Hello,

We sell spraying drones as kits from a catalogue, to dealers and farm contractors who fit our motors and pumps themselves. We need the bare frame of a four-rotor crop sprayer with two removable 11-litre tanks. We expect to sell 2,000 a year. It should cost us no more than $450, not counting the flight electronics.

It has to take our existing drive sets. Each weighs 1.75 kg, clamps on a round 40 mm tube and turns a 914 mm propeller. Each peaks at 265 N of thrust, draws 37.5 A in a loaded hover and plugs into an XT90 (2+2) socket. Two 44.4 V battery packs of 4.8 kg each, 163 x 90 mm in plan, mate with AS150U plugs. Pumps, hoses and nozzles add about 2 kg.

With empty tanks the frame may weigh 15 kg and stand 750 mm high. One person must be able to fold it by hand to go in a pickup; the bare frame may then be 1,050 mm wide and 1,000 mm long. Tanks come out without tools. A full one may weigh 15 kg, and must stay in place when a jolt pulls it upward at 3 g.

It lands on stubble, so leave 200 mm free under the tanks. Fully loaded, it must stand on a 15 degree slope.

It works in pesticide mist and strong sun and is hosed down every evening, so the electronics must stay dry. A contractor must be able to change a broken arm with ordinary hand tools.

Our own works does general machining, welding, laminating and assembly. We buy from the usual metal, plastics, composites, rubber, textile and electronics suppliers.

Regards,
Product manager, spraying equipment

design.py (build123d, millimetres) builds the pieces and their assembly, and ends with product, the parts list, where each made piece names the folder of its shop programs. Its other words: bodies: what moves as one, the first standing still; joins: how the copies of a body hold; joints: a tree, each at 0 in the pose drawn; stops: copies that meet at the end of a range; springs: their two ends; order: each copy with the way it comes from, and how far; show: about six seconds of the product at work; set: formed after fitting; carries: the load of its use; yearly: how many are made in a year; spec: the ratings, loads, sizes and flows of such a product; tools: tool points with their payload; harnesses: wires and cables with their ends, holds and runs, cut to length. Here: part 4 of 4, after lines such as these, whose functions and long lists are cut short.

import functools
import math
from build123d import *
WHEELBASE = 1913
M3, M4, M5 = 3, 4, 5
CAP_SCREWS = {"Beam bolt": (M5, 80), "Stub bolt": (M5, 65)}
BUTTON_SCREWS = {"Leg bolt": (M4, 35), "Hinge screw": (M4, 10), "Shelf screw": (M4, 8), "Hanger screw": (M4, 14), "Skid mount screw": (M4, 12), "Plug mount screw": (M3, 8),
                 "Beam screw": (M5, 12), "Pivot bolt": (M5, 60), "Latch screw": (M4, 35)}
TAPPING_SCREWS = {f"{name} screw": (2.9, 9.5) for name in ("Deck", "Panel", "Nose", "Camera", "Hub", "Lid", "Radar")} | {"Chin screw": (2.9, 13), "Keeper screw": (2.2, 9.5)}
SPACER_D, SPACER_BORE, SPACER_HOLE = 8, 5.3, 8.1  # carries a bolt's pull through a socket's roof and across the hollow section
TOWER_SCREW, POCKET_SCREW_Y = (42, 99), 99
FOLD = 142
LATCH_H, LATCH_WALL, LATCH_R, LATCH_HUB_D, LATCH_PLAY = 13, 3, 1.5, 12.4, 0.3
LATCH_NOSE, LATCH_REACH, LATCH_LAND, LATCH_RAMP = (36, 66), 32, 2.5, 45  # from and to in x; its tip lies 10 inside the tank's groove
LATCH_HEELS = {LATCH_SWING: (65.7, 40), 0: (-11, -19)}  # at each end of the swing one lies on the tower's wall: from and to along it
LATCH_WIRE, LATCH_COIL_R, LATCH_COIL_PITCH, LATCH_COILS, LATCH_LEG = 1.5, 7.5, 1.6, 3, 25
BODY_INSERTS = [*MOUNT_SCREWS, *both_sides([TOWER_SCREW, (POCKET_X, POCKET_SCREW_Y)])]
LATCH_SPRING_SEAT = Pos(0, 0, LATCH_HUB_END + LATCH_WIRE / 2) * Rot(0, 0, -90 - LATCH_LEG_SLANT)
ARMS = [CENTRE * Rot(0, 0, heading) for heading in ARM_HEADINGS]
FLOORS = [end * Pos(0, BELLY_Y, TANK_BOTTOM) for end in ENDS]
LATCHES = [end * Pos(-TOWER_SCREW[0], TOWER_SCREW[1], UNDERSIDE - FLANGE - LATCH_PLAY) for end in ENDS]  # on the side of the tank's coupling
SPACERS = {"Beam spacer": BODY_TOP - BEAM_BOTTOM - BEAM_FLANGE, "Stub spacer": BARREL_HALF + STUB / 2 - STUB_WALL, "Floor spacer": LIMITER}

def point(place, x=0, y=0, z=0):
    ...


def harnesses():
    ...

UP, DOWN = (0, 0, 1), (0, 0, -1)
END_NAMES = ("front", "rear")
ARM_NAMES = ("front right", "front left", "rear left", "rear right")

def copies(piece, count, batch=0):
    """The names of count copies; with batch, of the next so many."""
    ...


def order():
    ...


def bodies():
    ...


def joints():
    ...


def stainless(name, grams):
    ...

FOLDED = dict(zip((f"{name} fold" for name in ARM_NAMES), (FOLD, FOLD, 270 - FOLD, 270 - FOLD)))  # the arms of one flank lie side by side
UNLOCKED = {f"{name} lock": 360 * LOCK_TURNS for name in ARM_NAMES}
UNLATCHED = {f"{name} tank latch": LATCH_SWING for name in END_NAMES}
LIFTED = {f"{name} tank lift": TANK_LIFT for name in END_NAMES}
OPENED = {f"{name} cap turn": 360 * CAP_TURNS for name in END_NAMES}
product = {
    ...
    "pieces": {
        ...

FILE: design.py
        "Latch spacer": stainless("plain spacer 8 x 4.3 x 20", 5.6),
        "Latch washer": stainless("mudguard washer 4.3 x 20 x 1", 2.4),
        "Tube rivet": stainless("countersunk blind rivet ISO 15984 4 x 8", 0.9) | {"set": True},
        "Spring washer": stainless("conical spring washer DIN 6796 5.3 x 11 x 1.2", 0.7) | {"material": "stainless spring steel 301"},
        **{name: {"bought": f"plain spacer {SPACER_D} x {SPACER_BORE} x {length:g}", "material": "aluminium 6061-T6", "finish": "aluminium"} for name, length in SPACERS.items()},
        **{name: {"bought": f"ISO4762 M{d}x{length} A2", "finish": "stainless steel"} for name, (d, length) in CAP_SCREWS.items()},
        **{name: {"bought": f"ISO7380 M{d}x{length} A2 with locking patch", "finish": "stainless steel"} for name, (d, length) in BUTTON_SCREWS.items()},
        **{name: {"bought": f"TAPPING {d}x{length}", "finish": "stainless steel"} for name, (d, length) in TAPPING_SCREWS.items()},
        **{name: {"bought": f"ISO10511 M{d}", "finish": "stainless steel"} for name, d in (("Beam nut", M5), ("Stub nut", M5), ("Leg nut", M4))},
        **{name: {"bought": "INSERT M4x8"} for name in ("Insert", "Tower insert")},
        **{name: {"bought": "ISO7089 M5", "finish": "stainless steel"} for name in ("Beam washer", "Stub washer")},
        "Lid washer": {"bought": "NYLON M3"},  # seals the screw's hole
    },
    "bodies": bodies(),
    "joins": [
        # the inserts are melted in
        *[[name, f"End body-{k + 1}", "press"] for k in range(2) for name in copies("Insert", len(BODY_INSERTS), k)],
        *[[name, "Tower-1", "press"] for name in copies("Tower insert", 4)],
        *[[f"{bush}-{n}", f"{half} hinge half-{n}", "press"] for n in range(1, 5) for bush, half in (("Pivot bush", "Fixed"), ("Pivot nut", "Fixed"), ("Knuckle bush", "Folding"))],
        # the rivet is pulled blind; collars, clips and cushions are stretched on
        *[[f"{a}-{n}", f"{b}-{n}", how] for n in range(1, 5) for a, b, how in (
            ("Arm tube", "Folding hinge half", "glue"), ("Root collar", "Arm stub", "press"), ("Stub clip", "Arm stub", "press"),
            ("Tube rivet", "Arm tube", "stake"), ("Arm seal", "Arm stub", "press"), ("Tube clip", "Arm tube", "press"),
            ("Tube liner", "Arm tube", "glue"), ("Plug bung", "Arm tube", "press"), ("Drive plug", "Plug bung", "press"))],
        *[[name, f"Skid-{k + 1}", "press"] for k in range(2) for name in copies("Skid cushion", 2, k)],
        *[[f"{piece}-{n}", f"Tank cap-{n}", "press"] for n in (1, 2) for piece in ("Vent valve", "Cap gasket")],
        *[[f"{piece}-{n}", f"Outlet gasket-{n}", "press"] for n in (1, 2) for piece in ("Tank outlet", "Strainer")],
        *[[f"Cable seal-{n}", f"End body-{n}", "glue"] for n in (1, 2)],  # the lower halves stay in their notches while a lead is changed
        ["Lid gasket-1", "Tower lid-1", "glue"], ["Radar gasket-1", "Tower-1", "glue"],  # these and the next four are adhesive tape
        ["Controller pad-1", "Hub board-1", "glue"], ["Flight controller-1", "Controller pad-1", "glue"], ["Radar-1", "Radar housing-1", "glue"],
        ["Satellite receiver-1", "Tower lid-1", "glue"],
    ],
    "joints": joints(),
    "stops": [*({"joint": f"{name} fold", "at": angle, "between": [f"{piece}-{k + 1}", f"Fixed hinge half-{k + 1}"]}
                for k, name in enumerate(ARM_NAMES) for angle, piece in ((0, "Arm tube"), (FOLD, "Folding hinge half"))),
              *({"joint": f"{name} tank latch", "at": angle, "between": [f"Tank latch-{k + 1}", "Tower-1"]} for k, name in enumerate(END_NAMES) for angle in LATCH_HEELS)],
    "springs": [{"copy": f"Latch spring-{k + 1}", "from": ["frame", point(latch * LATCH_SPRING_SEAT, LATCH_COIL_R, LATCH_LEG, LATCH_COILS * LATCH_COIL_PITCH)],
                 "to": [f"{END_NAMES[k]} latch", point(latch * LATCH_SPRING_SEAT, LATCH_COIL_R, -LATCH_LEG)]} for k, latch in enumerate(LATCHES)],
    # The frame is sold without rotor drives, and so lists none; it carries one on each tube, and the liquid in both tanks.
    "tools": [*({"on": f"Arm tube-{k + 1}", "at": point(arm, WHEELBASE / 2), "payload_kg": 1.75} for k, arm in enumerate(ARMS)),
              *({"on": f"Tank-{k + 1}", "at": point(floor), "payload_kg": 11} for k, floor in enumerate(FLOORS))],
    "harnesses": harnesses(),
    "order": order(),
    "show": [
        {"move": UNLATCHED, "seconds": 0.2},
        {"move": LIFTED, "seconds": 0.9},
        {"move": OPENED, "seconds": 0.6},
        {"move": dict.fromkeys(LIFTED | OPENED, 0), "seconds": 0.9},
        {"move": dict.fromkeys(UNLATCHED, 0), "seconds": 0.2},
        {"move": UNLOCKED, "seconds": 0.7},
        {"move": dict(list(FOLDED.items())[:2]), "seconds": 0.8},
        {"move": FOLDED, "seconds": 0.9},
        {"move": dict.fromkeys(list(FOLDED)[2:], 0), "seconds": 0.9},
        {"move": dict.fromkeys(FOLDED, 0), "seconds": 0.8},
        {"move": dict.fromkeys(UNLOCKED, 0), "seconds": 0.7},
    ],
    "carries": [{"on": copies("Tank", 2), "newtons": 216}, {"on": copies("Battery pocket", 2), "newtons": 94}],
    "spec": {"size": [None, None, 661], "grams": 13650, "volts": 44.4,
             "loads": [{"on": "Arm tube-1", "newtons": 265, "way": UP, "at": point(ARMS[0], WHEELBASE / 2)},  # full thrust of one rotor
                       {"on": "Tank latch-1", "newtons": 375, "way": UP, "at": point(LATCHES[0], TOWER_SCREW[0], LATCH_REACH - LATCH_WALL, -LATCH_H)}]},  # a full tank at 3 g
}
